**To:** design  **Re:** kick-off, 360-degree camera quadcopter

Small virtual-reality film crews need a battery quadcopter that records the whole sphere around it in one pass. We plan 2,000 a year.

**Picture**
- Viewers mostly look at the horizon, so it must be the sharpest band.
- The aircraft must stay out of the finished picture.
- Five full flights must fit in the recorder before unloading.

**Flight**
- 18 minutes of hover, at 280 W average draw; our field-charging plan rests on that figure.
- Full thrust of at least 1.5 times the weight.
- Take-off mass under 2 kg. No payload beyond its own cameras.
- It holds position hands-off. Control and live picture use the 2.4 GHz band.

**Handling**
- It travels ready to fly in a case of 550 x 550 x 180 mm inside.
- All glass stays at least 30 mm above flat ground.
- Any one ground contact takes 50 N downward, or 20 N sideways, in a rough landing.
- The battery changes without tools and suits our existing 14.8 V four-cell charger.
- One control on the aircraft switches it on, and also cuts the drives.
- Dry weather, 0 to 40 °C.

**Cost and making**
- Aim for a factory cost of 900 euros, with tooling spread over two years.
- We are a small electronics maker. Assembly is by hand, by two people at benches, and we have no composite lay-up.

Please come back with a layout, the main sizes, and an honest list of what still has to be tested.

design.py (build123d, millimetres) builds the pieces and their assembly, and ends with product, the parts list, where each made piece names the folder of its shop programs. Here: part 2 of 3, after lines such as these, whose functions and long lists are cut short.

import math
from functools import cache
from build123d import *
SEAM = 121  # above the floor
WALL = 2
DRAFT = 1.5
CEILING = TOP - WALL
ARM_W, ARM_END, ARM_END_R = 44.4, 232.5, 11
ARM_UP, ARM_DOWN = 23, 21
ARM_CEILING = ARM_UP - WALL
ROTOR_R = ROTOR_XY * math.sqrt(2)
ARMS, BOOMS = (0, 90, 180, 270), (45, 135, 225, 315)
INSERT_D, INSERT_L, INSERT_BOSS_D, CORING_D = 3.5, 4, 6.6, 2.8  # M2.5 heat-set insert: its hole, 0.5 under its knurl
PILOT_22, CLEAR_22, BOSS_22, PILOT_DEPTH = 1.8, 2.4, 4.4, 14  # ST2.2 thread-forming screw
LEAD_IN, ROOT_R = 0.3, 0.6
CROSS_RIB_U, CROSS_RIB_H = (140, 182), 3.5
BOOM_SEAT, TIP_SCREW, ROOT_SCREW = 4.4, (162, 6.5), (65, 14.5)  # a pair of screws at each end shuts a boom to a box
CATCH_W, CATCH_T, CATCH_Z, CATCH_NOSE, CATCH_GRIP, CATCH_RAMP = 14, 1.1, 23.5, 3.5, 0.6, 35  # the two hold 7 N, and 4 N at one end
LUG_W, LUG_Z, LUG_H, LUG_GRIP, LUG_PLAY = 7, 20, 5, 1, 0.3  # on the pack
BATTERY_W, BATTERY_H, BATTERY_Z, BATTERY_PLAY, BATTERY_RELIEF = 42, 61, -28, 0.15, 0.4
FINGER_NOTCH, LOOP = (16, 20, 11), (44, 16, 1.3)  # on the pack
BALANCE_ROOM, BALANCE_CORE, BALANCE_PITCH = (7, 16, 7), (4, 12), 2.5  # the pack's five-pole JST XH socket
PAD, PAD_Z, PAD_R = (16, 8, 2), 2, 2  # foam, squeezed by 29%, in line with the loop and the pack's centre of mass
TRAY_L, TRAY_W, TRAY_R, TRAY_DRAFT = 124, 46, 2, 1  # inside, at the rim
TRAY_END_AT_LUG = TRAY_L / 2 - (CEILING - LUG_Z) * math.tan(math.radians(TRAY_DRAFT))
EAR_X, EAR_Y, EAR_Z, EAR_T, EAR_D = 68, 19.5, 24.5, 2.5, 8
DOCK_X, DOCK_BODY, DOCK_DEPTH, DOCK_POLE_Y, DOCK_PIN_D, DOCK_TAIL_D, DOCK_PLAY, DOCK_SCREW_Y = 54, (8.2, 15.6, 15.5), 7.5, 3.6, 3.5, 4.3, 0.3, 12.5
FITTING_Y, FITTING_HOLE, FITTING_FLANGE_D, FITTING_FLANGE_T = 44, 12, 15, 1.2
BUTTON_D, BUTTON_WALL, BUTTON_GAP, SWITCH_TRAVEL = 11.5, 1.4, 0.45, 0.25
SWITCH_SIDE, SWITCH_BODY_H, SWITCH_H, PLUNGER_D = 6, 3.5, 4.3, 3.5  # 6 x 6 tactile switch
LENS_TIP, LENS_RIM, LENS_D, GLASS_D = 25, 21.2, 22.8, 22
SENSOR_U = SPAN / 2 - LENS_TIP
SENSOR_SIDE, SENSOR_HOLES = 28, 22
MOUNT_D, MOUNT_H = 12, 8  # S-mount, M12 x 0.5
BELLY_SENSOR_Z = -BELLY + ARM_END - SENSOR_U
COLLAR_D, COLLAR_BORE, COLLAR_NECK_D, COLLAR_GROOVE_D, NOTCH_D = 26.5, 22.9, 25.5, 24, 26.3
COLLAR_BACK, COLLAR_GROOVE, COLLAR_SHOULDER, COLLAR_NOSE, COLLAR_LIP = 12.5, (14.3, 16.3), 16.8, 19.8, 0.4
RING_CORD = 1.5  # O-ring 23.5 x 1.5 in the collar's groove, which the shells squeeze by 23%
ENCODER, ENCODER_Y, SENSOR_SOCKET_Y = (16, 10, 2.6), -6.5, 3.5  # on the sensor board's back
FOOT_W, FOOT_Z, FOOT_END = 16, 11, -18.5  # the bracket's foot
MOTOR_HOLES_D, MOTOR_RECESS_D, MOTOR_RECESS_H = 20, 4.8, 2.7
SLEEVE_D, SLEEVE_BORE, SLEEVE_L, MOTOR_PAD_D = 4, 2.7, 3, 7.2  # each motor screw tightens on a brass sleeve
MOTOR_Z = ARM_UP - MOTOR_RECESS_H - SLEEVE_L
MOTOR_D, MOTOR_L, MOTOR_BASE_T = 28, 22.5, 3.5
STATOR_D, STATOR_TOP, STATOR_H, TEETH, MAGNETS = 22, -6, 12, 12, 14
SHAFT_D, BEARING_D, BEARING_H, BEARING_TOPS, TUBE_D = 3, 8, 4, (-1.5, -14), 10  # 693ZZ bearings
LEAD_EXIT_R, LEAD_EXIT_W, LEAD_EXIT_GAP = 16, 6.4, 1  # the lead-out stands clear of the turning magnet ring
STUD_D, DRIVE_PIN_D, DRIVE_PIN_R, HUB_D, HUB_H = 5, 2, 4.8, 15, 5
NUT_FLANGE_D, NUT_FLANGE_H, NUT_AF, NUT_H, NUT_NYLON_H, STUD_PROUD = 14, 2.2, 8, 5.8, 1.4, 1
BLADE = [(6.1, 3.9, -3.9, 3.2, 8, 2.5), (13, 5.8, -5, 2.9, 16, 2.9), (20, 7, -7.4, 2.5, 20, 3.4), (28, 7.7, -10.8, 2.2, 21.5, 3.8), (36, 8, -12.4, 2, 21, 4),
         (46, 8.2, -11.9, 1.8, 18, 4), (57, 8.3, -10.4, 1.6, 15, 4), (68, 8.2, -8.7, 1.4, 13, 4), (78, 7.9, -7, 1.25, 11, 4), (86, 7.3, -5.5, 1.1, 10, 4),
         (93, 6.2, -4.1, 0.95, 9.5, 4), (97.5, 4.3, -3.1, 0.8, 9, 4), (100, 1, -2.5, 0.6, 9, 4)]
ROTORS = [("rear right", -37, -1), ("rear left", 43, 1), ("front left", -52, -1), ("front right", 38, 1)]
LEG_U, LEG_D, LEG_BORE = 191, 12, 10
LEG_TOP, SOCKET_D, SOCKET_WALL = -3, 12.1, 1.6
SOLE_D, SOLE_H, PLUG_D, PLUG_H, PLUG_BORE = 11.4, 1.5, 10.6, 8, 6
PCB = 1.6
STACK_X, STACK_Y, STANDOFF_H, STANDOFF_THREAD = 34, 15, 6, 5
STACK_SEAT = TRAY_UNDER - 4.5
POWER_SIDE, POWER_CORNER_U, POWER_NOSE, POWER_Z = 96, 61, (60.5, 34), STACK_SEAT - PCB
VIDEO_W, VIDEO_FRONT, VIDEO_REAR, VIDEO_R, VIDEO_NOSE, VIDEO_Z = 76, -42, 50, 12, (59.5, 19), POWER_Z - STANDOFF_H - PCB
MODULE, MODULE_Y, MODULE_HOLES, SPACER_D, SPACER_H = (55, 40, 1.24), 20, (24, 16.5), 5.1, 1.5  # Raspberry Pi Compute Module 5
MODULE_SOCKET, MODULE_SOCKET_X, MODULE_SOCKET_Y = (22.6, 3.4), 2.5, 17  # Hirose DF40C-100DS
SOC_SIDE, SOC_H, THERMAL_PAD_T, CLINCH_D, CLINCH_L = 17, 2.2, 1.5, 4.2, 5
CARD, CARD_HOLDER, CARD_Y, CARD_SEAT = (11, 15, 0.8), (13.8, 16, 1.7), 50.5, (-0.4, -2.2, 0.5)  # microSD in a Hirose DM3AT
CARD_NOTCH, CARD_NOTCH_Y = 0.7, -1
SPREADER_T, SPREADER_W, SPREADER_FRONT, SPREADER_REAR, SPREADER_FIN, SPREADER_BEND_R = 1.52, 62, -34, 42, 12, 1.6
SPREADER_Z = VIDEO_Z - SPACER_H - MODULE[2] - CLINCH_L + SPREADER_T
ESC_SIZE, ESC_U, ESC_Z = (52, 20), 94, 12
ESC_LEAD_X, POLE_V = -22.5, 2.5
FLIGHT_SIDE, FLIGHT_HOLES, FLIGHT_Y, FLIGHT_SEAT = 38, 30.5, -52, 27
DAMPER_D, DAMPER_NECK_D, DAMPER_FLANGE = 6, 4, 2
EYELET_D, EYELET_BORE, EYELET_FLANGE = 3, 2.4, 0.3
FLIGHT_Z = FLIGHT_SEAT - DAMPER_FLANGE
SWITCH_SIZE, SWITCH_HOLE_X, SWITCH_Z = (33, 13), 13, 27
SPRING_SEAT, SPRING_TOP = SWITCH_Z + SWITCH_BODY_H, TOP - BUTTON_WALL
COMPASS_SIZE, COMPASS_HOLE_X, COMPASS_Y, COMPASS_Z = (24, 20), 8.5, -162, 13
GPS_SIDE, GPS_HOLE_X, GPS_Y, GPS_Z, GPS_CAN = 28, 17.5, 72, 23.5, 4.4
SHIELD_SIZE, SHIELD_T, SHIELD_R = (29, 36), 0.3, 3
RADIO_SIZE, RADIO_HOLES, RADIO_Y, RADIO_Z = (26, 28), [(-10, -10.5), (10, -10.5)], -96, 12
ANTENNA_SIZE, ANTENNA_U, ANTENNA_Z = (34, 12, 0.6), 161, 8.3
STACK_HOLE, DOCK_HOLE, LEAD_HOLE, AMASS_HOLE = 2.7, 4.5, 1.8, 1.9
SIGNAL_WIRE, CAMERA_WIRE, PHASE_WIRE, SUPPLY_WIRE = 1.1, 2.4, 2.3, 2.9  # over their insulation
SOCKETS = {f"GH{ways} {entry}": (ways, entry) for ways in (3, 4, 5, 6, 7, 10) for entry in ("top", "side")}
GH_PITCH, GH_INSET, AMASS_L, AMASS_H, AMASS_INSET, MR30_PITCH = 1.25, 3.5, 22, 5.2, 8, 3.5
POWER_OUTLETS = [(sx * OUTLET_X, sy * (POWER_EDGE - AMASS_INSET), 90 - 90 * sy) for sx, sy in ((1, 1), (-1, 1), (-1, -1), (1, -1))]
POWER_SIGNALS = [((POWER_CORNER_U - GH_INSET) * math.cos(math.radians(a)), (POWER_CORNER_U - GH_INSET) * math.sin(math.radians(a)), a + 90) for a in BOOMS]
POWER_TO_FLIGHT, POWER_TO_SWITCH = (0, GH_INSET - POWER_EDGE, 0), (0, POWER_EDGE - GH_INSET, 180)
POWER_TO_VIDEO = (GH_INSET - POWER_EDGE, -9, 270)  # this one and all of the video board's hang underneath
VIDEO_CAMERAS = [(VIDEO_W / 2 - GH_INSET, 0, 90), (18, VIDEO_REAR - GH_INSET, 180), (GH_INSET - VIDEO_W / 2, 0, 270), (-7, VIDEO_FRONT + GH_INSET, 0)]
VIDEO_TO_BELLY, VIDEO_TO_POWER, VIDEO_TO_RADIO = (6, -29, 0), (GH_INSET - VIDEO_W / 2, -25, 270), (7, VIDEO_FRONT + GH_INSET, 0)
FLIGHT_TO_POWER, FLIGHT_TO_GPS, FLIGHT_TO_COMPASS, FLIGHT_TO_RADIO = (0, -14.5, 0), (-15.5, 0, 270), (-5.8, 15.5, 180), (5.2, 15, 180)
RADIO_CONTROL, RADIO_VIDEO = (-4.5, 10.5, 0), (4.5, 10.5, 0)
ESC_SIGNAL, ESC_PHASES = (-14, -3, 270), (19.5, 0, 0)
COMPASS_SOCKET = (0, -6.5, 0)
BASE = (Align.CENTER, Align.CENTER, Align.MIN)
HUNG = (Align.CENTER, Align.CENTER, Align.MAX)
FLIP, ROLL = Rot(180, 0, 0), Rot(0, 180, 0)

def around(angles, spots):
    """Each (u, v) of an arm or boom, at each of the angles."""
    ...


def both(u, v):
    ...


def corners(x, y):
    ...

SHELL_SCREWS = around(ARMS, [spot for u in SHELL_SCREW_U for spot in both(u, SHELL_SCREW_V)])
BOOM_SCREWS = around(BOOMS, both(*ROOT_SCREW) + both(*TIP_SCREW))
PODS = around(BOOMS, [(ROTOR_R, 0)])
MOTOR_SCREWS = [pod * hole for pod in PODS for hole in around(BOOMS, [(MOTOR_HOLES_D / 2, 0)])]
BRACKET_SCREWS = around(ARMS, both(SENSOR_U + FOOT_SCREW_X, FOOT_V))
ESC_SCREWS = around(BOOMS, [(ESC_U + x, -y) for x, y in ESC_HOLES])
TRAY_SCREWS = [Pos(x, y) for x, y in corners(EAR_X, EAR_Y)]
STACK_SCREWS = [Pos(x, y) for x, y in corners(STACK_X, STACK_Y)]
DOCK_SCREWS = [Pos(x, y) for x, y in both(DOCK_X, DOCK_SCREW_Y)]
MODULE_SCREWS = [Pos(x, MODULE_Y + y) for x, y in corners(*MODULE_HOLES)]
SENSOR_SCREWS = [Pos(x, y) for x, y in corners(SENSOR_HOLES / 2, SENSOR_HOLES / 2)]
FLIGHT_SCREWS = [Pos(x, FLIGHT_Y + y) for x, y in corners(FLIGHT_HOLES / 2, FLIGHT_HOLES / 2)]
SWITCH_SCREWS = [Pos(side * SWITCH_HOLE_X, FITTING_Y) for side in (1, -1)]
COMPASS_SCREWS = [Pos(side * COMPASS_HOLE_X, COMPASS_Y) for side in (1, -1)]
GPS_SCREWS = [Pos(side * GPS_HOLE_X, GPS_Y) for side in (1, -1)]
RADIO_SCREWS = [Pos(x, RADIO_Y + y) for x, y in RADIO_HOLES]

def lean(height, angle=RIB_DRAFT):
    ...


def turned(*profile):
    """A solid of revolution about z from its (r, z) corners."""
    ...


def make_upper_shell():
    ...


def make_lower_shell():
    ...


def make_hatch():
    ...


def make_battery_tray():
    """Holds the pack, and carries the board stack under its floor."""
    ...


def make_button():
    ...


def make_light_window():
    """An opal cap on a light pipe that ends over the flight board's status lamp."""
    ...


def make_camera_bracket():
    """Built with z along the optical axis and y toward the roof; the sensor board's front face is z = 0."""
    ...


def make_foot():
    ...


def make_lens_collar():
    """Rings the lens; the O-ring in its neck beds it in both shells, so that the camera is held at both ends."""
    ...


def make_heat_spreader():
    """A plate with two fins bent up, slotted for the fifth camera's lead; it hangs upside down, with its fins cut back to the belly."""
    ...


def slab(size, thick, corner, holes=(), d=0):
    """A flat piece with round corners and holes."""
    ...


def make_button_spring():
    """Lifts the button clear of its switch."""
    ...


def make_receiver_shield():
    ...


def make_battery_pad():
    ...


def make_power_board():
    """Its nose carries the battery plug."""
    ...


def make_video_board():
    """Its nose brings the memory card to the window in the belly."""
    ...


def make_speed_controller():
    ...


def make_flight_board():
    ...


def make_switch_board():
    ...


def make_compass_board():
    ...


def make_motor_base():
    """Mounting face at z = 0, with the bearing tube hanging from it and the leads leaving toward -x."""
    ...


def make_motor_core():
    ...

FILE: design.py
def make_motor_winding():
    """Twelve coils, and the ring of wire that links them."""
    with BuildPart() as winding:
        for k in range(TEETH):
            with BuildSketch(Plane.YZ.rotated((0, 0, k * 360 / TEETH)).offset(TUBE_D / 2 + 1.6)):
                with Locations((0, STATOR_TOP - STATOR_H / 2)):
                    RectangleRounded(3.3, STATOR_H + 2.4, 1.2)
                    Rectangle(1.5, STATOR_H, mode=Mode.SUBTRACT)
            extrude(amount=3.3)
        add(turned((6.4, STATOR_TOP + 0.5), (7.6, STATOR_TOP + 0.5), (7.6, STATOR_TOP + 1.8), (6.4, STATOR_TOP + 1.8)))
    return winding.part


def make_motor_bearing():
    inner, outer = SHAFT_D / 2, BEARING_D / 2
    return turned((inner, 0), (inner + 0.7, 0), (inner + 0.7, -0.3), (outer - 0.6, -0.3), (outer - 0.6, 0), (outer, 0), (outer, -BEARING_H), (outer - 0.6, -BEARING_H),
                  (outer - 0.6, 0.3 - BEARING_H), (inner + 0.7, 0.3 - BEARING_H), (inner + 0.7, -BEARING_H), (inner, -BEARING_H))


def make_motor_magnets():
    """The steel ring with its fourteen magnets."""
    with BuildPart() as ring:
        with BuildSketch(Plane.XY.offset(STATOR_TOP + 1.2)):
            Circle(MOTOR_D / 2)
            Circle(MOTOR_D / 2 - 1, mode=Mode.SUBTRACT)
        extrude(amount=-STATOR_H - 2.2)
        with Locations((0, 0, STATOR_TOP)), PolarLocations(STATOR_D / 2 + 0.3, MAGNETS):
            Box(1.9, 4.2, STATOR_H, align=(Align.MIN, Align.CENTER, Align.MAX))
    return ring.part


def make_motor_bell():
    """The spoked end of the rotor, with the propeller's seat, stud and drive pins."""
    rim, seat, boss = STATOR_TOP - STATOR_H - 1, -MOTOR_L, BEARING_TOPS[1] - BEARING_H - 0.1
    end = seat - HUB_H - NUT_H - STUD_PROUD
    with BuildPart() as bell:
        add(turned((0, rim - 1), (SHAFT_D / 2, rim - 1), (SHAFT_D / 2, boss), (SHAFT_D / 2 + 0.7, boss), (4, rim - 1), (MOTOR_D / 2 - 3, rim - 1), (MOTOR_D / 2 - 1.5, rim), (MOTOR_D / 2, rim),
                   (MOTOR_D / 2, rim - 1.2), (HUB_D / 2, seat), (STUD_D / 2, seat), (STUD_D / 2, end + 0.4), (STUD_D / 2 - 0.4, end), (0, end)))
        with Locations((0, 0, rim)), PolarLocations(9.8, 6, 30):
            Cylinder(2.3, MOTOR_L, align=HUNG, mode=Mode.SUBTRACT)
        with Locations((DRIVE_PIN_R, 0, seat), (-DRIVE_PIN_R, 0, seat)):
            Cylinder(DRIVE_PIN_D / 2, HUB_H / 2, align=HUNG)
    return bell.part


def make_motor_shaft():
    """With the clip that carries the rotor at rest."""
    r, clip, end = SHAFT_D / 2, BEARING_TOPS[0] + 0.05, STATOR_TOP - STATOR_H - 2
    return turned((0, -0.2), (r, -0.2), (r, clip + 0.6), (2.6, clip + 0.6), (2.6, clip), (r - 0.01, clip), (r - 0.01, end + 2), (r, end + 1.9), (r, end), (0, end))


def aerofoil(radius, lead, trail, thick, angle, drop):
    """A cambered blade section that leads toward +y."""
    cos, sin = math.cos(math.radians(angle)), math.sin(math.radians(angle))
    chord = (lead - trail) / cos

    def point(s, side):
        along = lead / cos - s * chord
        rise = min(0.16 * chord, radius / 10) * s * (1 - s) + side * thick * (1.2 * math.sqrt(s) * (1 - s) + 0.15 * s)
        return Vector(radius, along * cos - rise * sin, along * sin + rise * cos - drop)

    back, belly = (Edge.make_spline([point((k / 6) ** 2, side) for k in range(7)], parameters=list(range(7))) for side in (1, -1))
    return Face(Wire([back, Edge.make_line(back @ 1, belly @ 1), belly]))


@cache
def make_propeller_ccw():
    """The hub's top is z = 0."""
    sections = [aerofoil(*row) for row in BLADE]
    with BuildPart() as blade:
        loft(sections)
    with BuildPart() as propeller:
        Cylinder(HUB_D / 2, HUB_H, align=HUNG)
        with Locations(Rot(0, 0, 0), Rot(0, 0, 180)):
            add(blade.part)
        Cylinder(STUD_D / 2 + 0.03, HUB_H, align=HUNG, mode=Mode.SUBTRACT)
        with PolarLocations(DRIVE_PIN_R, 2):
            Cylinder(DRIVE_PIN_D / 2 + 0.05, HUB_H / 2 + 0.5, align=HUNG, mode=Mode.SUBTRACT)
    return propeller.part


@cache
def make_propeller_cw():
    with BuildPart() as propeller:
        add(make_propeller_ccw())
        mirror(about=Plane.XZ, mode=Mode.REPLACE)
    return propeller.part


def make_propeller_nut():
    """A flange nut whose crown holds a nylon locking ring."""
    with BuildPart() as nut:
        Cylinder(NUT_FLANGE_D / 2, NUT_FLANGE_H, align=HUNG)
        chamfer(nut.edges().sort_by(Axis.Z)[0], 0.4)
        with BuildSketch():
            RegularPolygon(NUT_AF / 2, 6, major_radius=False)
        extrude(amount=NUT_NYLON_H - NUT_H)
        Cylinder(NUT_AF / 2 - 0.2, NUT_H, align=HUNG)
        fillet(nut.edges().sort_by(Axis.Z)[0], 0.6)
        Cylinder(STUD_D / 2, NUT_H, align=HUNG, mode=Mode.SUBTRACT)
    return nut.part


# ---------------------------------------------------------------- bought cameras, modules and plugs

def socket_end(kind):
    """Where the cable leaves a socket's plug, and its way."""
    return ((0, 0.4, 7.3), (0, 0, 1)) if SOCKETS[kind][1] == "top" else ((0, -5, 2.1), (0, -1, 0))


@cache
def make_socket(kind):
    """A keyed JST socket with its plug in it, standing on z = 0."""
    ways, entry = SOCKETS[kind]
    row, (_, y, z) = (ways - 1) * GH_PITCH, socket_end(kind)[0]
    with BuildPart() as socket:
        if entry == "top":
            with Locations((0, y)):
                Box(row + 4.5, 4.2, 4.1, align=BASE)
                Box(row + 2.5, 3, z, align=BASE)
            with Locations((0, y + 1.8, 4.1)):
                Box(2.4, 0.8, 2.6, align=BASE)
        else:
            with Locations((0, -0.45)):
                Box(row + 4.5, 4.1, 2 * z, align=BASE)
            with Locations((0, y, z)):
                Box(row + 2, 3, 2 * z - 0.6, align=(Align.CENTER, Align.MIN, Align.CENTER))
    return socket.part


def make_xt30():
    """Socket and plug, lying along y from the two pins; the chamfered side is minus."""
    with BuildPart() as plug:
        with BuildSketch(Plane.XZ.offset(-4)) as outline:
            Rectangle(10.2, AMASS_H, align=(Align.CENTER, Align.MIN))
            chamfer(outline.vertices().group_by(Axis.X)[0], 1.2)
        extrude(amount=7 - AMASS_L)
        with Locations((POLE_V, 0), (-POLE_V, 0)):
            Cylinder(0.8, AMASS_H / 2 + 0.8, align=BASE)
            with Locations((0, 0, AMASS_H / 2)):
                Cylinder(0.7, AMASS_L / 2, rotation=(-90, 0, 0), align=BASE)
            with Locations((0, AMASS_L, AMASS_H / 2)):
                Cylinder(1.9, AMASS_L / 2, rotation=(90, 0, 0), align=BASE)
    return plug.part


def make_mr30():
    """Three-pole socket and plug, lying along x from the row of pins."""
    with BuildPart() as plug:
        with BuildSketch(Plane.YZ.offset(-1.5)) as outline:
            Rectangle(11.9, AMASS_H, align=(Align.CENTER, Align.MIN))
            chamfer(outline.vertices().group_by(Axis.X)[0], 1.2)
        extrude(amount=AMASS_L - 1)
        with Locations(*[(0, k * MR30_PITCH, AMASS_H / 2) for k in (-1, 0, 1)]):
            Cylinder(1.5, AMASS_L, rotation=(0, 90, 0), align=BASE)
    return plug.part


def dock_outline(play):
    with BuildSketch() as outline:
        Rectangle(DOCK_BODY[0] + 2 * play, DOCK_BODY[1] + 2 * play)
        chamfer(outline.vertices().group_by(Axis.Y)[0], 2 + 0.6 * play)
    return outline.sketch


def make_battery_contact():
    """One pole of the battery plug: the pin, and the tail that is soldered through the power board."""
    pin, tail, floor, tip = DOCK_PIN_D / 2, DOCK_TAIL_D / 2, DOCK_BODY[2] - DOCK_DEPTH, DOCK_BODY[2] - 0.5
    return turned((0, -2 * PCB), (tail, -2 * PCB), (tail, floor), (pin, floor), (pin, tip - 0.5), (pin - 0.5, tip), (0, tip))


def make_battery_plug():
    """The XT60 plug's keyed shroud, which stands on the power board."""
    with BuildPart() as plug:
        extrude(dock_outline(0), amount=DOCK_BODY[2])
        chamfer(plug.edges().group_by(Axis.Z)[-1], LEAD_IN)
        extrude(Pos(0, 0, DOCK_BODY[2]) * dock_outline(-0.8), amount=-DOCK_DEPTH, mode=Mode.SUBTRACT)
        with Locations(*both(0, DOCK_POLE_Y)):
            Cylinder(DOCK_TAIL_D / 2, DOCK_BODY[2] - DOCK_DEPTH, align=BASE, mode=Mode.SUBTRACT)
    return plug.part


def make_battery():
    """A pack maker's hard case to this drawing. Its ends follow the tray's, so it can't tip about its latch; turned round, its lug lands on the tray's rim."""
    foot, head = (TRAY_L / 2 - lean(CEILING - z, TRAY_DRAFT) - BATTERY_PLAY for z in (BATTERY_Z, BATTERY_Z + BATTERY_H))
    reach = STACK_SEAT + DOCK_BODY[2] - BATTERY_Z
    with BuildPart() as pack:
        with BuildSketch(Plane.XZ):
            Polygon((-foot, 0), (foot, 0), (head, BATTERY_H), (-head, BATTERY_H), align=None)
        extrude(amount=BATTERY_W / 2, both=True)
        fillet(pack.edges(), 2)
        # Room for the hatch's detents, and for a fingertip at the latch
        with Locations(*[(0, y, BATTERY_H) for _, y in both(0, BATTERY_W / 2)]):
            Box(CATCH_W + 4, 2 * BATTERY_RELIEF, 15, align=HUNG, mode=Mode.SUBTRACT)
        with Locations((head, 0, BATTERY_H)):
            Box(*FINGER_NOTCH, align=(Align.MAX, Align.CENTER, Align.MAX), mode=Mode.SUBTRACT)
        # The balance socket in the notch's floor: a core with five contacts, and room round it for the lead's shroud
        with BuildSketch(Plane.XY.offset(BATTERY_H - FINGER_NOTCH[2])):
            with Locations((head - FINGER_NOTCH[0] / 2, 0)):
                Rectangle(*BALANCE_ROOM[:2])
                Rectangle(*BALANCE_CORE, mode=Mode.SUBTRACT)
            with Locations((head - FINGER_NOTCH[0] / 2, 0)), GridLocations(0, BALANCE_PITCH, 1, 5):
                Rectangle(0.9, 0.9)
        extrude(amount=-BALANCE_ROOM[2], mode=Mode.SUBTRACT)
        with BuildSketch(Plane.XZ):
            ledge, tip = LUG_Z - BATTERY_Z, TRAY_END_AT_LUG + LUG_GRIP
            Polygon((foot, ledge), (foot, ledge - LUG_H), (tip, ledge - 0.5), (tip, ledge), align=None)
        extrude(amount=LUG_W / 2, both=True)
        # The XT60 socket, with a funnel. It floats in the case by more than the pack's play
        with BuildSketch():
            with Locations((DOCK_X, 0)):
                add(dock_outline(DOCK_PLAY))
                add(dock_outline(-1), mode=Mode.SUBTRACT)
                with Locations(*both(0, DOCK_POLE_Y)):
                    Circle(DOCK_PIN_D / 2)
        extrude(amount=reach + DOCK_PLAY, mode=Mode.SUBTRACT)
        extrude(Pos(DOCK_X, 0) * dock_outline(DOCK_PLAY), amount=reach - DOCK_DEPTH + DOCK_PLAY, dir=(0, 0, 1), mode=Mode.SUBTRACT)
        extrude(Pos(DOCK_X, 0) * dock_outline(DOCK_PLAY + 0.5), amount=1, dir=(0, 0, 1), taper=35, mode=Mode.SUBTRACT)
    return pack.part


def make_battery_loop():
    """The pack's pull loop, folded flat."""
    length, width, height = LOOP
    with BuildPart() as loop:
        with BuildSketch(Plane.XZ):
            with Locations((0, height / 2)):
                SlotOverall(length, height)
                SlotOverall(length - 8, height - 1, mode=Mode.SUBTRACT)
        extrude(amount=width / 2, both=True)
    return loop.part


def make_video_processor():
    """The module's face toward its sockets is z = 0; processor and memory hang under it."""
    length, width, thick = MODULE
    with BuildPart() as module:
        with Locations((0, 0, -thick)):
            add(slab((length, width), thick, 3, corners(*MODULE_HOLES), STACK_HOLE))
            Box(SOC_SIDE, SOC_SIDE, SOC_H, align=HUNG)
            with Locations((-17, 0)):
                Box(10, 14.5, 1, align=HUNG)
    return module.part


def make_card_holder():
    """Push-push, standing on z = 0; the card leaves toward -y, and a sprung finger catches in its notch."""
    x, y, z = CARD_SEAT
    side = x + CARD[0] / 2 + 0.05
    with BuildPart() as holder:
        Box(*CARD_HOLDER, align=BASE)
        with BuildSketch(Plane.XY.offset(z)):
            with Locations((x, y)):
                Rectangle(CARD[0] + 0.1, CARD[1])
            with Locations((side, y + CARD_NOTCH_Y)):
                Circle(CARD_NOTCH - 0.1, mode=Mode.SUBTRACT)
            with Locations((side + 0.3, y + CARD_NOTCH_Y - 1)):
                Rectangle(0.8, 8, align=Align.MIN)
                Rectangle(0.5, 0.3, align=(Align.MAX, Align.MIN))
        extrude(amount=CARD[2], mode=Mode.SUBTRACT)
    return holder.part


def make_memory_card():
    with BuildPart() as card:
        add(slab(CARD[:2], CARD[2], 0.8))
        with Locations((CARD[0] / 2, CARD_NOTCH_Y)):
            Cylinder(CARD_NOTCH, CARD[2], align=BASE, mode=Mode.SUBTRACT)
    return card.part


SENSOR_SOCKET = Pos(0, SENSOR_SOCKET_Y, -PCB) * ROLL


def make_sensor_board():
    """With the M12 x 0.5 lens holder in front; behind, the encoder's can and the cable's socket, whose plug goes straight in through the bracket's window."""
    with BuildPart() as sensor:
        with Locations((0, 0, -PCB)):
            add(slab((SENSOR_SIDE, SENSOR_SIDE), PCB, 2, corners(SENSOR_HOLES / 2, SENSOR_HOLES / 2), CLEAR_22))
        Box(16, 16, 3, align=BASE)
        Cylinder(MOUNT_D / 2 + 1.5, MOUNT_H, align=BASE)
        with Locations((0, 0, 1)):
            Cylinder(MOUNT_D / 2, MOUNT_H, align=BASE, mode=Mode.SUBTRACT)
        with Locations((0, ENCODER_Y, -PCB)):
            Box(*ENCODER, align=HUNG)
        with Locations(SENSOR_SOCKET):
            add(make_socket("GH6 top"))
    return sensor.part


def make_lens_barrel():
    """Behind the glass its baffles step down to the pupil."""
    return turned((0, 3), (MOUNT_D / 2, 3), (MOUNT_D / 2, MOUNT_H + 0.5), (7.5, MOUNT_H + 1), (LENS_D / 2, 12.5), (LENS_D / 2, LENS_RIM - LEAD_IN), (LENS_D / 2 - LEAD_IN, LENS_RIM), (8.6, LENS_RIM), (8.6, LENS_RIM - 0.8), (7, LENS_RIM - 0.8),
                  (7, LENS_RIM - 2), (4.4, LENS_RIM - 2.6), (4.4, LENS_RIM - 3.6), (2.6, LENS_RIM - 4), (2.6, LENS_RIM - 6), (0, LENS_RIM - 6))


def make_lens_glass():
    rise = LENS_TIP - LENS_RIM
    with BuildPart() as glass:
        with BuildSketch(Plane.XZ):
            with BuildLine():
                Polyline((0, LENS_TIP), (0, LENS_RIM), (GLASS_D / 2, LENS_RIM))
                RadiusArc((GLASS_D / 2, LENS_RIM), (0, LENS_TIP), -(GLASS_D ** 2 / 4 + rise ** 2) / (2 * rise))
            make_face()
        revolve(axis=Axis.Z)
    return glass.part


GPS_SOCKET = Pos(-GPS_SIDE / 2 + 3, -8, -PCB) * FLIP * Rot(0, 0, 270)
RADIO_SOCKETS = [Pos(x, y, -PCB) * ROLL for x, y, _ in (RADIO_CONTROL, RADIO_VIDEO)]
RADIO_PORT = (10.5, 10, -PCB - 1.2)


def make_receiver():
    """The board's upper face is z = 0; the patch antenna stands on it."""
    with BuildPart() as receiver:
        with BuildSketch():
            RectangleRounded(GPS_SIDE, GPS_SIDE, 2)
            SlotCenterToCenter(2 * GPS_HOLE_X, 6)
            with Locations((GPS_HOLE_X, 0), (-GPS_HOLE_X, 0)):
                Circle(CLEAR_22 / 2, mode=Mode.SUBTRACT)
        extrude(amount=-PCB)
        add(slab((25, 25), 4, 3))
        with Locations((3, 1, -PCB)):
            Box(18, 22, GPS_CAN, align=HUNG)
        with Locations(GPS_SOCKET):
            add(make_socket("GH6 side"))
    return receiver.part


def make_radio():
    with BuildPart() as radio:
        with Locations((0, 0, -PCB)):
            add(slab(RADIO_SIZE, PCB, 1.5, RADIO_HOLES, CLEAR_22))
        with Locations((0, -3, -PCB)):
            Box(14, 18, 2.6, align=HUNG)
        with Locations((RADIO_PORT[0], RADIO_PORT[1], -PCB), (-RADIO_PORT[0], RADIO_PORT[1], -PCB)):
            Cylinder(1.4, 2.4, align=HUNG)
        with Locations(*RADIO_SOCKETS):
            add(make_socket("GH4 top"))
    return radio.part


def make_antenna():
    with BuildPart() as antenna:
        Box(*ANTENNA_SIZE, align=HUNG)
        with Locations((0, 0, -ANTENNA_SIZE[2])):
            Box(4, 3, 2, align=HUNG)
    return antenna.part


def make_switch_body():
    with BuildPart() as body:
        Box(SWITCH_SIDE, SWITCH_SIDE, SWITCH_BODY_H, align=BASE)
        with Locations((0, 0, 1.5 - SWITCH_TRAVEL)):
            Cylinder(PLUNGER_D / 2 + 0.05, SWITCH_BODY_H, align=BASE, mode=Mode.SUBTRACT)
    return body.part


def make_switch_plunger():
    return turned((0, 1.5), (PLUNGER_D / 2, 1.5), (PLUNGER_D / 2, SWITCH_H), (0, SWITCH_H))


def make_damper():
    bore, r, neck, under = EYELET_D / 2, DAMPER_D / 2, DAMPER_NECK_D / 2, -DAMPER_FLANGE - PCB
    return turned((bore, 0), (r, 0), (r, -DAMPER_FLANGE), (neck, -DAMPER_FLANGE), (neck, under), (r, under), (r, under - DAMPER_FLANGE), (bore, under - DAMPER_FLANGE))


def make_eyelet():
    """Lines a damper, so that its screw tightens on metal."""
    bore, r, under = EYELET_BORE / 2, EYELET_D / 2, -2 * DAMPER_FLANGE - PCB
    return turned((bore, 0), (r, 0), (r, under), (DAMPER_D / 2, under), (DAMPER_D / 2, under - EYELET_FLANGE), (bore, under - EYELET_FLANGE))


# ---------------------------------------------------------------- standard parts

def tube(outside, bore, length):
    return turned((bore / 2, 0), (outside / 2, 0), (outside / 2, length), (bore / 2, length))


def make_cap_screw(length):
    """ISO 4762 M2.5."""
    with BuildPart() as screw:
        add(turned((0, -length), (0.95, -length), (1.25, 0.3 - length), (1.25, 0), (2.25, 0), (2.25, 2.25), (2.05, 2.5), (0, 2.5)))
        with BuildSketch(Plane.XY.offset(2.5)):
            RegularPolygon(1, 6, major_radius=False)
        extrude(amount=-1.4, mode=Mode.SUBTRACT)
    return screw.part


def make_tapping_screw(d, length):
    """Pan head, cross recess."""
    r, high = 0.95 * d, 0.83 * d
    with BuildPart() as screw:
        add(turned((0, -length), (0.1 * d, -length), (d / 2, 0.8 * d - length), (d / 2, 0), (r, 0), (r, 0.58 * high), (0.66 * r, high), (0, high)))
        with Locations((0, 0, high)):
            for angle in ARMS[:2]:
                Box(d, 0.22 * d, 0.53 * high, rotation=(0, 0, angle), align=HUNG, mode=Mode.SUBTRACT)
    return screw.part


def make_ring():
    """The O-ring, stretched into its groove."""
    with BuildPart() as ring:
        Torus((COLLAR_GROOVE_D + RING_CORD) / 2, RING_CORD / 2)
    return ring.part


def make_insert():
    """Drawn at the size of its hole."""
    return turned((1.25, 0), (INSERT_D / 2, 0), (INSERT_D / 2, -INSERT_L), (1.25, -INSERT_L))


def make_standoff():
    """M2.5, male and female; the stud points to -z like a screw's shank."""
    with BuildPart() as standoff:
        with BuildSketch():
            RegularPolygon(2.25, 6, major_radius=False)
        extrude(amount=STANDOFF_H)
        Cylinder(1.25, 6, align=HUNG)
        with Locations((0, 0, STANDOFF_H)):
            Cylinder(1.25, STANDOFF_THREAD, align=HUNG, mode=Mode.SUBTRACT)
    return standoff.part


# ---------------------------------------------------------------- places

UP = Pos(0, 0, SEAM)
ARM_AT = [UP * Rot(0, 0, a) for a in ARMS]
BOOM_AT = [UP * Rot(0, 0, a) for a in BOOMS]
MOTOR_AT = [UP * pod * Pos(0, 0, MOTOR_Z) for pod in PODS]
ROTOR_AT = [motor * Rot(0, 0, angle - boom) for motor, (_, angle, _), boom in zip(MOTOR_AT, ROTORS, BOOMS)]
CAMERA_AT = [arm * Plane.YZ.offset(SENSOR_U).location for arm in ARM_AT] + [UP * Pos(0, 0, BELLY_SENSOR_Z) * FLIP]
ESC_AT = [boom * Pos(ESC_U, 0, ESC_Z) * FLIP for boom in BOOM_AT]
POWER_AT, VIDEO_AT = UP * Pos(0, 0, POWER_Z), UP * Pos(0, 0, VIDEO_Z)
FLIGHT_AT, COMPASS_AT = UP * Pos(0, FLIGHT_Y, FLIGHT_Z) * FLIP, UP * Pos(0, COMPASS_Y, COMPASS_Z) * FLIP
SWITCH_AT = UP * Pos(0, FITTING_Y, SWITCH_Z - PCB)
GPS_AT, RADIO_AT = UP * Pos(0, GPS_Y, GPS_Z), UP * Pos(0, RADIO_Y, RADIO_Z)
PAD_AT = [UP * Pos(0, side * (TRAY_W / 2 - lean(CEILING - PAD_Z, TRAY_DRAFT)), PAD_Z) * Rot(side * (90 - TRAY_DRAFT), 0, 0) for side in (1, -1)]
# One antenna lies under the right arm's roof, and one stands on the front arm's wall, at right angles to it
ANTENNA_AT = [ARM_AT[0] * Pos(ANTENNA_U, 0, ARM_CEILING),
              ARM_AT[3] * Pos(ANTENNA_U, WALL - ARM_W / 2 + lean(ANTENNA_Z, DRAFT), ANTENNA_Z) * Rot(90 - DRAFT, 0, 0)]
MODULE_AT, SPREADER_AT = VIDEO_AT * Pos(0, MODULE_Y, -SPACER_H), UP * Pos(0, 0, SPREADER_Z) * ROLL
CARD_AT = VIDEO_AT * Pos(0, CARD_Y) * Rot(0, 0, 180) * ROLL


def on(board, spot):
    """A socket's place on the parts side of a board."""
    x, y, turn = spot
    return board * Pos(x, y, PCB) * Rot(0, 0, turn)


def beneath(board, spot):
    """A socket's place on the other side."""
    x, y, turn = spot
    return board * Pos(x, y) * Rot(0, 0, turn) * ROLL


def from_below(places, z):
    return [UP * place * Pos(0, 0, z) * FLIP for place in places]


def numbers(name, first, last=None):
    """Copy names: 1 to first, or first to last."""
    return [f"{name}-{k}" for k in (range(first, last + 1) if last else range(1, first + 1))]


def via(place, point, way=None):
    """A point of a cable and its way there, given in the coordinates of place."""
    spot = (place * Pos(*point)).position
    heading = [[round(v, 3) for v in ((place * Pos(*point) * Pos(*way)).position - spot).normalized()]] if way else []
    return ["frame", [round(v, 2) for v in spot], *heading]


def out_of(place, kind):
    return via(place, *socket_end(kind))


def into(place, kind):
    point, way = socket_end(kind)
    return via(place, point, [-v for v in way])


def cable(d, colour, *through):
    return {"d": d, "finish": f"{colour} rubber", "through": list(through)}


def bundle(d, colours, pitch, points, first, last, flat=0):
    """Wires side by side: they lie along first at the start and along last at the end, and twist between, but for flat spans at each end."""
    ways, sides = [Vector(way) for _, _, way in points], [first]
    for before, after in zip(ways, ways[1:]):
        bend = before.cross(after)
        sides.append(sides[-1].rotate(Axis((0, 0, 0), bend), before.get_angle(after)) if bend.length > 0.001 else sides[-1])
    twist = math.degrees(math.atan2(sides[-1].cross(last).dot(ways[-1]), sides[-1].dot(last)))
    if not flat:
        twist = (twist + 90) % 180 - 90
    shares = [min(max((k - flat) / (len(points) - 1 - 2 * flat), 0), 1) for k in range(len(points))]
    sides = [side.rotate(Axis((0, 0, 0), way), twist * share) for side, way, share in zip(sides, ways, shares)]
    return [cable(d, colour, *[[body, [round(v, 2) for v in Vector(spot) + side * pitch * (k - (len(colours) - 1) / 2)], way] for (body, spot, way), side in zip(points, sides)])
            for k, colour in enumerate(colours)]

def lead(start, start_kind, *middle, end, end_kind):
    points = [out_of(start, start_kind), *middle, into(end, end_kind)]
    return bundle(SIGNAL_WIRE, ("red", "white", "black"), GH_PITCH, points, start.x_axis.direction, end.x_axis.direction)


def harness():
    """Every lead, from plug to plug."""
    up, down, out, back, front, rear = (0, 0, 1), (0, 0, -1), (1, 0, 0), (-1, 0, 0), (0, -1, 0), (0, 1, 0)
    lead_u, plug_u, motor_u, bend, arch = ESC_U + ESC_LEAD_X, ESC_U + ESC_PHASES[0] + AMASS_L, ROTOR_R - LEAD_EXIT_R, 10, 15
    leads = []
    for boom, esc, outlet, signal in zip(BOOM_AT, ESC_AT, POWER_OUTLETS, POWER_SIGNALS):
        plug, side = on(POWER_AT, outlet), math.copysign(1, outlet[0] * outlet[1])
        supply = [via(plug, (0, AMASS_L, AMASS_H / 2), rear), via(plug, (0, AMASS_L + bend, AMASS_H / 2 + bend), up), via(plug, (0, AMASS_L, AMASS_H / 2 + 2 * bend), front),
                  via(plug, (side * 4, 4, AMASS_H / 2 + 2 * bend), (side * 0.5, -1, 0.1)), via(boom, (lead_u - 2 * arch, 0, 2), up),
                  via(boom, (lead_u - 2 * arch, 0, ESC_Z), up), via(boom, (lead_u - arch, 0, ESC_Z + arch), out), via(boom, (lead_u, 0, ESC_Z), down)]
        leads += bundle(SUPPLY_WIRE, ("black", "red"), 2 * POLE_V, supply, plug.x_axis.direction, boom.y_axis.direction, flat=2)
        leads += lead(on(POWER_AT, signal), "GH4 side", via(boom, (67, 0, -27.5), up), via(boom, (68.5, 1.5, 0), up), end=on(esc, ESC_SIGNAL), end_kind="GH4 side")
        for colour, k, z in (("red", -1, MOTOR_Z - 1.6), ("yellow", 0, MOTOR_Z - 3.6), ("black", 1, MOTOR_Z - 1.6)):
            leads.append(cable(PHASE_WIRE, colour, via(boom, (plug_u, k * MR30_PITCH, ESC_Z - PCB - AMASS_H / 2), out), via(boom, (144, k * 2.8, 6.2), out),
                               via(boom, (TIP_SCREW[0], 1.3 * k, z - 1), (1, 0, 0.3)), via(boom, (motor_u, 1.3 * k, z), out)))
    for arm, camera, spot in zip(ARM_AT, CAMERA_AT, VIDEO_CAMERAS):
        socket = beneath(VIDEO_AT, spot)
        v = (arm.inverse() * socket).position.Y
        leads.append(cable(CAMERA_WIRE, "black", out_of(socket, "GH6 side"), via(arm, (64, 0.8 * v, -40.3), (1, 0, 0.7)), via(arm, (82, 0.6 * v, -29), (1, -v / 60, 0.6)),
                           via(arm, (122, 0, -4), (1, 0, 0.3)), via(arm, (LEG_U - 10, 0, SENSOR_SOCKET_Y), out), into(camera * SENSOR_SOCKET, "GH6 top")))
    # The fifth camera's lead, 180 long, lies in a loop round its lens, so that the lower shell can be held 150 off while the plug is worked
    loop = [via(UP * Rot(0, 0, angle), (24, 0, BELLY_SENSOR_Z - 8), front) for angle in (210, 150, 90, 30, -30)]
    round_tray = [((-37.5, 37.5), (-1, -1)), ((-52, 29), (-1, -0.1)), ((-63, 28.5), (-1, -0.1)), ((-73, 14), (0, -1))]
    return leads + [
        *lead(CAMERA_AT[4] * SENSOR_SOCKET, "GH6 top", via(UP, (0, -7.5, -45.4), front), via(UP, (-4, -17.5, -53), (-0.3, -0.6, -1)), *loop, via(UP, (10, -26, -62.5), (-1, -0.7, 0.8)),
              end=beneath(VIDEO_AT, VIDEO_TO_BELLY), end_kind="GH6 top"),
        *lead(beneath(POWER_AT, POWER_TO_VIDEO), "GH7 side", via(UP, (-55.5, -16, -41), (0, -1, -0.4)), end=beneath(VIDEO_AT, VIDEO_TO_POWER), end_kind="GH7 side"),
        *lead(on(POWER_AT, POWER_TO_FLIGHT), "GH10 side", via(UP, (0, -58, -24), up), end=on(FLIGHT_AT, FLIGHT_TO_POWER), end_kind="GH10 top"),
        *lead(on(POWER_AT, POWER_TO_SWITCH), "GH3 side", via(UP, (0, 58, -24), up), end=SWITCH_AT * FLIP, end_kind="GH3 top"),
        *lead(on(FLIGHT_AT, FLIGHT_TO_COMPASS), "GH5 side", via(UP, (0, -110, 16), (0, -1, -0.2)), end=on(COMPASS_AT, COMPASS_SOCKET), end_kind="GH5 side"),
        *lead(GPS_AT * GPS_SOCKET, "GH6 side", via(UP, (-25.5, 52, 14), (-0.5, -1, -0.4)), *[via(UP, (x, y, 11), (dx, dy, 0)) for (x, y), (dx, dy) in round_tray],
              *[via(UP, (x, -y, 11), (-dx, dy, 0)) for (x, y), (dx, dy) in round_tray[::-1]], end=on(FLIGHT_AT, FLIGHT_TO_GPS), end_kind="GH6 side"),
        *lead(on(FLIGHT_AT, FLIGHT_TO_RADIO), "GH4 top", via(UP, (4, -68, 2), down), via(UP, (-0.5, -77, -6), (-0.45, -1, 0)), end=RADIO_AT * RADIO_SOCKETS[0], end_kind="GH4 top"),
        *lead(beneath(VIDEO_AT, VIDEO_TO_RADIO), "GH4 side", via(UP, (7, -64, -39), (0, -1, 0.8)), end=RADIO_AT * RADIO_SOCKETS[1], end_kind="GH4 top"),
        cable(SIGNAL_WIRE, "black", via(RADIO_AT, (RADIO_PORT[0], RADIO_PORT[1] + 1.4, RADIO_PORT[2]), rear), via(UP, (37.5, -37.5, 6), (1, 1, 0)), via(UP, (52, -28, 7), (1, 0.1, 0)),
              via(UP, (64, -27.5, 7), (1, 0.1, 0)), via(UP, (112, -1, 10), (1, 0.1, 0)), via(ANTENNA_AT[0], (CROSS_RIB_U[0] - ANTENNA_U, 0, -6), (1, 0, 0.2)), via(ANTENNA_AT[0], (-2, 0, -1.6), out)),
        cable(SIGNAL_WIRE, "black", via(RADIO_AT, (-RADIO_PORT[0], RADIO_PORT[1] + 1.4, RADIO_PORT[2]), rear), via(UP, (-14.5, -80.5, 8), (-1, 0, -0.3)), via(UP, (-18.5, -85, 6), front),
              via(UP, (-6.5, -118, 5), front), via(ANTENNA_AT[1], (-2, 0, -1.6), out))]


CAMERA_PARTS = ("Sensor board", "Lens barrel", "Lens glass")
# What is soldered to each board: on its parts side, and on the other
SOLDERED = {
    "Power board-1": (["Battery plug-1", *numbers("Battery contact", 2), *numbers("Power plug", 4), *numbers("Side socket 4", 5, 8), "Side socket 3-1", "Side socket 10-1"], ["Side socket 7-1"]),
    "Video board-1": ([], [*numbers("Side socket 6", 2, 5), "Side socket 7-2", "Side socket 4-9", "Upright socket 6-1", "Card holder-1", *numbers("Module socket", 2), *numbers("Spacer", 4)]),
    "Flight board-1": (["Upright socket 10-1", "Upright socket 4-1", "Side socket 6-1", "Side socket 5-1"], []),
    "Switch board-1": (["Switch body-1"], ["Upright socket 3-1"]),
    "Compass board-1": (["Side socket 5-2"], []),
    **{f"Speed controller-{k}": ([f"Phase plug-{k}", f"Side socket 4-{k}"], []) for k in range(1, 5)}}


def steps():
    """The order of assembly. The upper shell lies in a nest, so nearly all comes from below."""
    def put(copies, way=(0, 0, -1), travel=90):
        return {"put": copies, "from": list(way), "travel": travel}

    def group(name, first, *rest):
        return {"group": name, "steps": [{"put": first}, *rest]}

    above = (0, 0, 1)
    order = [{"put": ["Upper shell-1"]}, put(numbers("Insert", 32)), put(numbers("Motor sleeve", 16)), put(["Light window-1", "Button-1"]), put(["Button spring-1"]),
             group("switch", ["Switch board-1"], put(["Switch body-1", "Switch plunger-1"], above), put(SOLDERED["Switch board-1"][1])),
             put(["@switch"]), put(numbers("Board screw", 2))]
    for k in range(1, 5):
        order += [put([f"Motor {part}-{k}" for part in ("base", "core", "winding", "shaft", "magnets", "bell")] + numbers("Motor bearing", 2 * k - 1, 2 * k)),
                  put(numbers("Motor screw", 4 * k - 3, 4 * k), above, 30),
                  group(f"controller {k}", [f"Speed controller-{k}"], put(SOLDERED[f"Speed controller-{k}"][0])),
                  put([f"@controller {k}"]), put(numbers("Controller screw", 2 * k - 1, 2 * k))]
    order += [
        group("flight", ["Flight board-1"], put(SOLDERED["Flight board-1"][0]), put(numbers("Damper", 4)), put(numbers("Eyelet", 4))),
        put(["@flight"]), put(numbers("Damper screw", 4)),
        group("compass", ["Compass board-1"], put(SOLDERED["Compass board-1"][0])), put(["@compass"]), put(["Receiver-1", "Radio-1", "Antenna-1"]),
        {"put": ["Antenna-2"], "path": [[2, 0, 0], [0, 0, -60]]}, put(numbers("Board screw", 3, 8)), put(["Receiver shield-1"]),
        group("power", ["Power board-1"], put(SOLDERED["Power board-1"][0], above), put(SOLDERED["Power board-1"][1])),
        group("spreader", ["Heat spreader-1"], put(numbers("Spreader standoff", 4)), put(["Thermal pad-1"], above)),
        group("video", ["Video board-1"], put(SOLDERED["Video board-1"][1]), put(["Video processor-1"]), put(["@spreader"]), put(numbers("Module screw", 4), above)),
        # Tray and board stack go in, and come out, as one unit on four screws; their sockets stay in the open, beyond the shell's rim
        group("tray", ["Battery tray-1"], put(numbers("Insert", 33, 36)),
              *[{"put": [f"Battery pad-{k}"], "path": [[0, -side * 10, 0], [0, 0, 50]]} for k, side in ((1, 1), (2, -1))],
              put(["@power"]), put(numbers("Board screw", 9, 10)), put(numbers("Standoff", 4)), put(["@video"]), put(numbers("Stack screw", 4))),
        put(["@tray"], travel=130), put(numbers("Tray screw", 4))]
    for k, angle in enumerate(ARMS, 1):
        outward = (round(math.cos(math.radians(angle))), round(math.sin(math.radians(angle))), 0)
        order += [group(f"collar {k}", [f"Lens collar-{k}"], put([f"Collar ring-{k}"], [-v for v in outward], 20)),
                  group(f"camera {k}", [f"Camera bracket-{k}"], put([f"{part}-{k}" for part in CAMERA_PARTS], outward),
                        put(numbers("Camera screw", 4 * k - 3, 4 * k), outward), put([f"@collar {k}"], outward)),
                  put([f"@camera {k}"]), put(numbers("Bracket screw", 2 * k - 1, 2 * k))]
    return order + [
        group("belly", ["Lower shell-1"], put([f"{part}-5" for part in CAMERA_PARTS], above), put(numbers("Camera screw", 17, 20), above)),
        put(["@belly"]), put(numbers("Shell screw", 32)), put(numbers("Leg", 4)), put(numbers("Foot", 4)),
        put(numbers("Clockwise propeller", 2) + numbers("Anticlockwise propeller", 2)), put(numbers("Propeller nut", 4)),
        put(["Memory card-1"], (0, 1, 0), 30), put(["Battery-1", "Battery loop-1"], above), put(["Hatch-1"], above, 30)]


if __name__ == "__main__":
    base, core, winding, bearing = make_motor_base(), make_motor_core(), make_motor_winding(), make_motor_bearing()
    shaft, magnets, bell, nut = make_motor_shaft(), make_motor_magnets(), make_motor_bell(), make_propeller_nut()
    sensor, barrel, glass, antenna = make_sensor_board(), make_lens_barrel(), make_lens_glass(), make_antenna()
    controller, xt30, mr30, ring = make_speed_controller(), make_xt30(), make_mr30(), make_ring()
    insert, standoff, damper, eyelet, pad = make_insert(), make_standoff(), make_damper(), make_eyelet(), make_battery_pad()
    leg, spacer = tube(LEG_D, LEG_BORE, SEAM + LEG_TOP - SOLE_H), tube(SPACER_D, STACK_HOLE, SPACER_H)
    sleeve, clinch, module_socket = tube(SLEEVE_D, SLEEVE_BORE, SLEEVE_L), tube(CLINCH_D, 2.5, CLINCH_L), slab(MODULE_SOCKET, SPACER_H, 0.2)
    cap_6, cap_8 = make_cap_screw(6), make_cap_screw(8)
    tap_short, tap_long, tap_tray = make_tapping_screw(2.2, 6.5), make_tapping_screw(2.2, 13), make_tapping_screw(2.9, 9.5)
    propeller_seat, nut_seat, legs = Pos(0, 0, -MOTOR_L), Pos(0, 0, -MOTOR_L - HUB_H), around(ARMS, [(LEG_U, 0)])
    board_screws = (from_below(SWITCH_SCREWS, SWITCH_Z - PCB) + from_below(COMPASS_SCREWS, COMPASS_Z - PCB) + from_below(GPS_SCREWS, GPS_Z - PCB)
                    + from_below(RADIO_SCREWS, RADIO_Z - PCB) + from_below(DOCK_SCREWS, POWER_Z))
    camera_screws = [c * s for c in CAMERA_AT[:4] for s in SENSOR_SCREWS] + [CAMERA_AT[4] * s * Pos(0, 0, -PCB) * FLIP for s in SENSOR_SCREWS]
    side_4 = [on(esc, ESC_SIGNAL) for esc in ESC_AT] + [on(POWER_AT, spot) for spot in POWER_SIGNALS] + [beneath(VIDEO_AT, VIDEO_TO_RADIO)]
    side_5 = [on(FLIGHT_AT, FLIGHT_TO_COMPASS), on(COMPASS_AT, COMPASS_SOCKET)]
    side_6 = [on(FLIGHT_AT, FLIGHT_TO_GPS)] + [beneath(VIDEO_AT, spot) for spot in VIDEO_CAMERAS]
    side_7 = [beneath(POWER_AT, POWER_TO_VIDEO), beneath(VIDEO_AT, VIDEO_TO_POWER)]

    assembly = Compound(children=[
        UP * make_upper_shell(),  # Upper shell-1
        UP * make_lower_shell(),  # Lower shell-1
        UP * make_hatch(),  # Hatch-1
        *[place * pad for place in PAD_AT],  # Battery pad
        UP * make_battery_tray(),  # Battery tray-1
        UP * Pos(0, 0, BATTERY_Z) * make_battery(),  # Battery-1
        UP * Pos(0, 0, BATTERY_Z + BATTERY_H) * make_battery_loop(),  # Battery loop-1
        UP * Pos(DOCK_X, 0, STACK_SEAT) * make_battery_plug(),  # Battery plug-1
        *[UP * Pos(x, y, STACK_SEAT) * make_battery_contact() for x, y in both(DOCK_X, DOCK_POLE_Y)],  # Battery contact
        UP * Pos(0, FITTING_Y) * make_button(),  # Button-1
        UP * Pos(0, FITTING_Y, SPRING_SEAT) * make_button_spring(),  # Button spring-1
        UP * Pos(0, -FITTING_Y) * make_light_window(),  # Light window-1
        *[place * Pos(0, 0, SOLE_H) * leg for place in legs],  # Leg
        *[place * make_foot() for place in legs],  # Foot
        *[UP * place * Pos(0, 0, MOTOR_Z) * sleeve for place in MOTOR_SCREWS],  # Motor sleeve
        *[motor * base for motor in MOTOR_AT],  # Motor base
        *[motor * core for motor in MOTOR_AT],  # Motor core
        *[motor * winding for motor in MOTOR_AT],  # Motor winding
        *[motor * Pos(0, 0, z) * bearing for motor in MOTOR_AT for z in BEARING_TOPS],  # Motor bearing
        *[rotor * shaft for rotor in ROTOR_AT],  # Motor shaft
        *[rotor * magnets for rotor in ROTOR_AT],  # Motor magnets
        *[rotor * bell for rotor in ROTOR_AT],  # Motor bell
        *[rotor * propeller_seat * make_propeller_cw() for rotor in ROTOR_AT[::2]],  # Clockwise propeller
        *[rotor * propeller_seat * make_propeller_ccw() for rotor in ROTOR_AT[1::2]],  # Anticlockwise propeller
        *[rotor * nut_seat * nut for rotor in ROTOR_AT],  # Propeller nut
        *[camera * sensor for camera in CAMERA_AT],  # Sensor board
        *[camera * barrel for camera in CAMERA_AT],  # Lens barrel
        *[camera * glass for camera in CAMERA_AT],  # Lens glass
        *[camera * make_lens_collar() for camera in CAMERA_AT[:4]],  # Lens collar
        *[camera * Pos(0, 0, sum(COLLAR_GROOVE) / 2) * ring for camera in CAMERA_AT[:4]],  # Collar ring
        *[camera * make_camera_bracket() for camera in CAMERA_AT[:4]],  # Camera bracket
        POWER_AT * make_power_board(),  # Power board-1
        VIDEO_AT * make_video_board(),  # Video board-1
        FLIGHT_AT * make_flight_board(),  # Flight board-1
        SWITCH_AT * make_switch_board(),  # Switch board-1
        COMPASS_AT * make_compass_board(),  # Compass board-1
        *[esc * controller for esc in ESC_AT],  # Speed controller
        SWITCH_AT * Pos(0, 0, PCB) * make_switch_body(),  # Switch body-1
        SWITCH_AT * Pos(0, 0, PCB) * make_switch_plunger(),  # Switch plunger-1
        MODULE_AT * make_video_processor(),  # Video processor-1
        *[MODULE_AT * Pos(x, y) * module_socket for x, y in both(MODULE_SOCKET_X, MODULE_SOCKET_Y)],  # Module socket
        CARD_AT * make_card_holder(),  # Card holder-1
        CARD_AT * Pos(*CARD_SEAT) * make_memory_card(),  # Memory card-1
        UP * Pos(0, MODULE_Y, SPREADER_Z) * slab((SOC_SIDE, SOC_SIDE), THERMAL_PAD_T, 0.5),  # Thermal pad-1
        SPREADER_AT * make_heat_spreader(),  # Heat spreader-1
        *[UP * place * Pos(0, 0, SPREADER_Z - SPREADER_T) * clinch for place in MODULE_SCREWS],  # Spreader standoff
        GPS_AT * make_receiver(),  # Receiver-1
        GPS_AT * Pos(0, 0, -PCB - GPS_CAN - SHIELD_T) * make_receiver_shield(),  # Receiver shield-1
        RADIO_AT * make_radio(),  # Radio-1
        *[place * antenna for place in ANTENNA_AT],  # Antenna
        *[on(POWER_AT, spot) * xt30 for spot in POWER_OUTLETS],  # Power plug
        *[on(esc, ESC_PHASES) * mr30 for esc in ESC_AT],  # Phase plug
        SWITCH_AT * FLIP * make_socket("GH3 top"),  # Upright socket 3-1
        on(FLIGHT_AT, FLIGHT_TO_RADIO) * make_socket("GH4 top"),  # Upright socket 4-1
        beneath(VIDEO_AT, VIDEO_TO_BELLY) * make_socket("GH6 top"),  # Upright socket 6-1
        on(FLIGHT_AT, FLIGHT_TO_POWER) * make_socket("GH10 top"),  # Upright socket 10-1
        on(POWER_AT, POWER_TO_SWITCH) * make_socket("GH3 side"),  # Side socket 3-1
        *[place * make_socket("GH4 side") for place in side_4],  # Side socket 4
        *[place * make_socket("GH5 side") for place in side_5],  # Side socket 5
        *[place * make_socket("GH6 side") for place in side_6],  # Side socket 6
        *[place * make_socket("GH7 side") for place in side_7],  # Side socket 7
        on(POWER_AT, POWER_TO_FLIGHT) * make_socket("GH10 side"),  # Side socket 10-1
        *[UP * place * Pos(0, 0, FLIGHT_SEAT) * damper for place in FLIGHT_SCREWS],  # Damper
        *[UP * place * Pos(0, 0, FLIGHT_SEAT) * eyelet for place in FLIGHT_SCREWS],  # Eyelet
        *[place * insert for place in from_below(SHELL_SCREWS, 0) + from_below(BOOM_SCREWS, BOOM_SEAT) + from_below(STACK_SCREWS, STACK_SEAT)],  # Insert
        *[place * standoff for place in from_below(STACK_SCREWS, POWER_Z)],  # Standoff
        *[place * spacer for place in from_below(MODULE_SCREWS, VIDEO_Z)],  # Spacer
        *[place * cap_6 for place in from_below(STACK_SCREWS, VIDEO_Z)],  # Stack screw
        *[VIDEO_AT * place * Pos(0, 0, PCB) * cap_8 for place in MODULE_SCREWS],  # Module screw
        *[place * cap_6 for place in from_below(SHELL_SCREWS, -WALL) + from_below(BOOM_SCREWS, BOOM_SEAT - WALL)],  # Shell screw
        *[UP * place * Pos(0, 0, ARM_UP - MOTOR_RECESS_H) * cap_6 for place in MOTOR_SCREWS],  # Motor screw
        *[place * tap_tray for place in from_below(TRAY_SCREWS, EAR_Z)],  # Tray screw
        *[place * tap_long for place in from_below(FLIGHT_SCREWS, FLIGHT_Z - PCB - DAMPER_FLANGE - EYELET_FLANGE)],  # Damper screw
        *[place * tap_short for place in from_below(ESC_SCREWS, ESC_Z - PCB)],  # Controller screw
        *[place * tap_short for place in from_below(BRACKET_SCREWS, FOOT_Z)],  # Bracket screw
        *[place * tap_short for place in camera_screws],  # Camera screw
        *[place * tap_short for place in board_screws],  # Board screw
    ])

    def made(folder, material, finish):
        return {"folder": folder, "material": material, "finish": finish}

    def bought(name, material, finish, grams, *threads):
        return {"bought": name, "material": material, "finish": finish, "grams": grams, **({"threads": list(threads)} if threads else {})}

    def thread(male, d, pitch, start, end):
        return {"male": male, "d": d, "pitch": pitch, "from": list(start), "to": list(end)}

    BLACK, CARBON = "#2b2b2d plastic", "#55585c plastic"
    MOTOR = "brushless outrunner motor 2212, 1000 rpm/V, 14.8 V 220 W, base tapped to order 4 x M2.5 on a 20 mm circle"
    CAMERA = "USB camera module 16 MP with 210 degree fisheye lens, 4K H.264 encoder, sync and reset inputs, 5 V 1.5 W"
    PACK = "hard-case lithium-polymer battery pack 4S 14.8 V 6600 mAh 15C with keyed XT60 socket, five-pole JST XH balance socket, protection board, fuse and thermistor, made to order"
    SWITCH = "tactile switch 6 x 6 x 4.3, 2.6 N"
    propellers = ["Clockwise propeller-1", "Anticlockwise propeller-1", "Clockwise propeller-2", "Anticlockwise propeller-2"]

    product = {
        "name": "Exo360 spherical-video quadcopter",
        "yearly": 2000,
        "pieces": {
            "Upper shell": made("upper_shell", "PC-ABS", BLACK),
            "Lower shell": made("lower_shell", "PC-ABS", BLACK),
            "Hatch": made("hatch", "PC-ABS", BLACK),
            "Battery tray": made("battery_tray", "PC-ABS V0", BLACK),
            "Button": made("button", "PC-ABS", BLACK),
            "Button spring": made("button_spring", "stainless steel 304", "stainless steel"),
            "Light window": made("light_window", "PC", "#cfd5e0 plastic"),
            "Camera bracket": made("camera_bracket", "PA6-GF30", "black plastic"),
            "Foot": made("foot", "rubber EPDM", "black rubber"),
            "Lens collar": made("lens_collar", "aluminium 6061-T6", "#3a3c42 anodised aluminium"),
            "Heat spreader": made("heat_spreader", "aluminium 5052-H32", "black anodised aluminium"),
            "Receiver shield": made("receiver_shield", "copper", "copper"),
            "Battery pad": made("battery_pad", "foam", "black foam"),
            "Power board": made("power_board", "FR4", "green"),
            "Video board": made("video_board", "FR4", "green"),
            "Flight board": made("flight_board", "FR4", "green"),
            "Speed controller": made("speed_controller", "FR4", "green"),
            "Switch board": made("switch_board", "FR4", "green"),
            "Compass board": made("compass_board", "FR4", "green"),
            "Motor base": bought(MOTOR, "aluminium 6061-T6", "black anodised aluminium", 6, *[thread(False, 2.5, 0.45, p.position, p.position - Vector(0, 0, MOTOR_BASE_T)) for p in around(BOOMS, [(MOTOR_HOLES_D / 2, 0)])]),
            "Motor core": bought(MOTOR, "electrical steel M270-35A", "steel", 14),
            "Motor winding": bought(MOTOR, "copper", "copper", 10),
            "Motor bearing": bought(MOTOR, "bearing steel 100Cr6", "steel", 0.8),
            "Motor shaft": bought(MOTOR, "stainless steel 420", "steel", 1.2),
            "Motor magnets": bought(MOTOR, "steel", "steel", 18),
            "Motor bell": bought(MOTOR, "aluminium 6061-T6", "aluminium", 3.5, thread(True, STUD_D, 0.8, (0, 0, -MOTOR_L - HUB_H + 1), (0, 0, -MOTOR_L - HUB_H - NUT_H - STUD_PROUD))),
            "Clockwise propeller": bought("carbon fibre propeller 200 x 97, clockwise", "carbon fibre", CARBON, 7.5),
            "Anticlockwise propeller": bought("carbon fibre propeller 200 x 97, anticlockwise", "carbon fibre", CARBON, 7.5),
            "Propeller nut": bought("flange lock nut M5 with nylon insert", "aluminium 6061-T6", "aluminium", 1, thread(False, STUD_D, 0.8, (0, 0, 0), (0, 0, -NUT_H))),
            "Motor sleeve": bought("knurled compression limiter 4 x 2.7 x 3", "brass C360", "brass", 0.17),
            "Leg": bought("carbon fibre tube 12 x 10, cut to 116.5", "carbon fibre", "#3d3b39 plastic", 6.2),
            "Sensor board": bought(CAMERA, "FR4", "black plastic", 9, thread(False, MOUNT_D, 0.5, (0, 0, MOUNT_H), (0, 0, 1))),
            "Lens barrel": bought(CAMERA, "aluminium 6061-T6", "#2a2038 anodised aluminium", 13, thread(True, MOUNT_D, 0.5, (0, 0, MOUNT_H), (0, 0, 3))),
            "Lens glass": bought(CAMERA, "glass", "clear", 2),
            "Battery": bought(PACK, "PC-ABS", "#38465c plastic", 581),
            "Battery loop": bought(PACK, "PA6", "black plastic", 1),
            "Battery plug": bought("XT60 upright board plug 60 A", "PA6", "yellow plastic", 1.2),
            "Battery contact": bought("XT60 upright board plug 60 A", "brass C360", "gold", 1.2),
            # Each socket is drawn as one with its lead's plug, which pulls out; only the socket is soldered
            "Power plug": bought("XT30 right-angle socket and plug 30 A", "PA6", "yellow plastic", 2),
            "Phase plug": bought("MR30 socket and plug 30 A", "PA6", "yellow plastic", 3),
            "Upright socket 3": bought("JST GH 3-way top-entry socket and plug", "PA6", "white plastic", 0.25),
            "Upright socket 4": bought("JST GH 4-way top-entry socket and plug", "PA6", "white plastic", 0.3),
            "Upright socket 6": bought("JST GH 6-way top-entry socket and plug", "PA6", "white plastic", 0.4),
            "Upright socket 10": bought("JST GH 10-way top-entry socket and plug", "PA6", "white plastic", 0.6),
            "Side socket 3": bought("JST GH 3-way side-entry socket and plug", "PA6", "white plastic", 0.25),
            "Side socket 4": bought("JST GH 4-way side-entry socket and plug", "PA6", "white plastic", 0.3),
            "Side socket 5": bought("JST GH 5-way side-entry socket and plug", "PA6", "white plastic", 0.35),
            "Side socket 6": bought("JST GH 6-way side-entry socket and plug", "PA6", "white plastic", 0.4),
            "Side socket 7": bought("JST GH 7-way side-entry socket and plug", "PA6", "white plastic", 0.45),
            "Side socket 10": bought("JST GH 10-way side-entry socket and plug", "PA6", "white plastic", 0.6),
            "Switch body": bought(SWITCH, "PA6", "black plastic", 0.2),
            "Switch plunger": bought(SWITCH, "PA6", "black plastic", 0.05),
            "Video processor": bought("Raspberry Pi Compute Module 5 Lite, 2 GB, 5 V 4 W", "FR4", "#1f6f3f plastic", 12),
            "Module socket": bought("Hirose DF40C-100DS board-to-board socket", "PA6", "black plastic", 0.15),
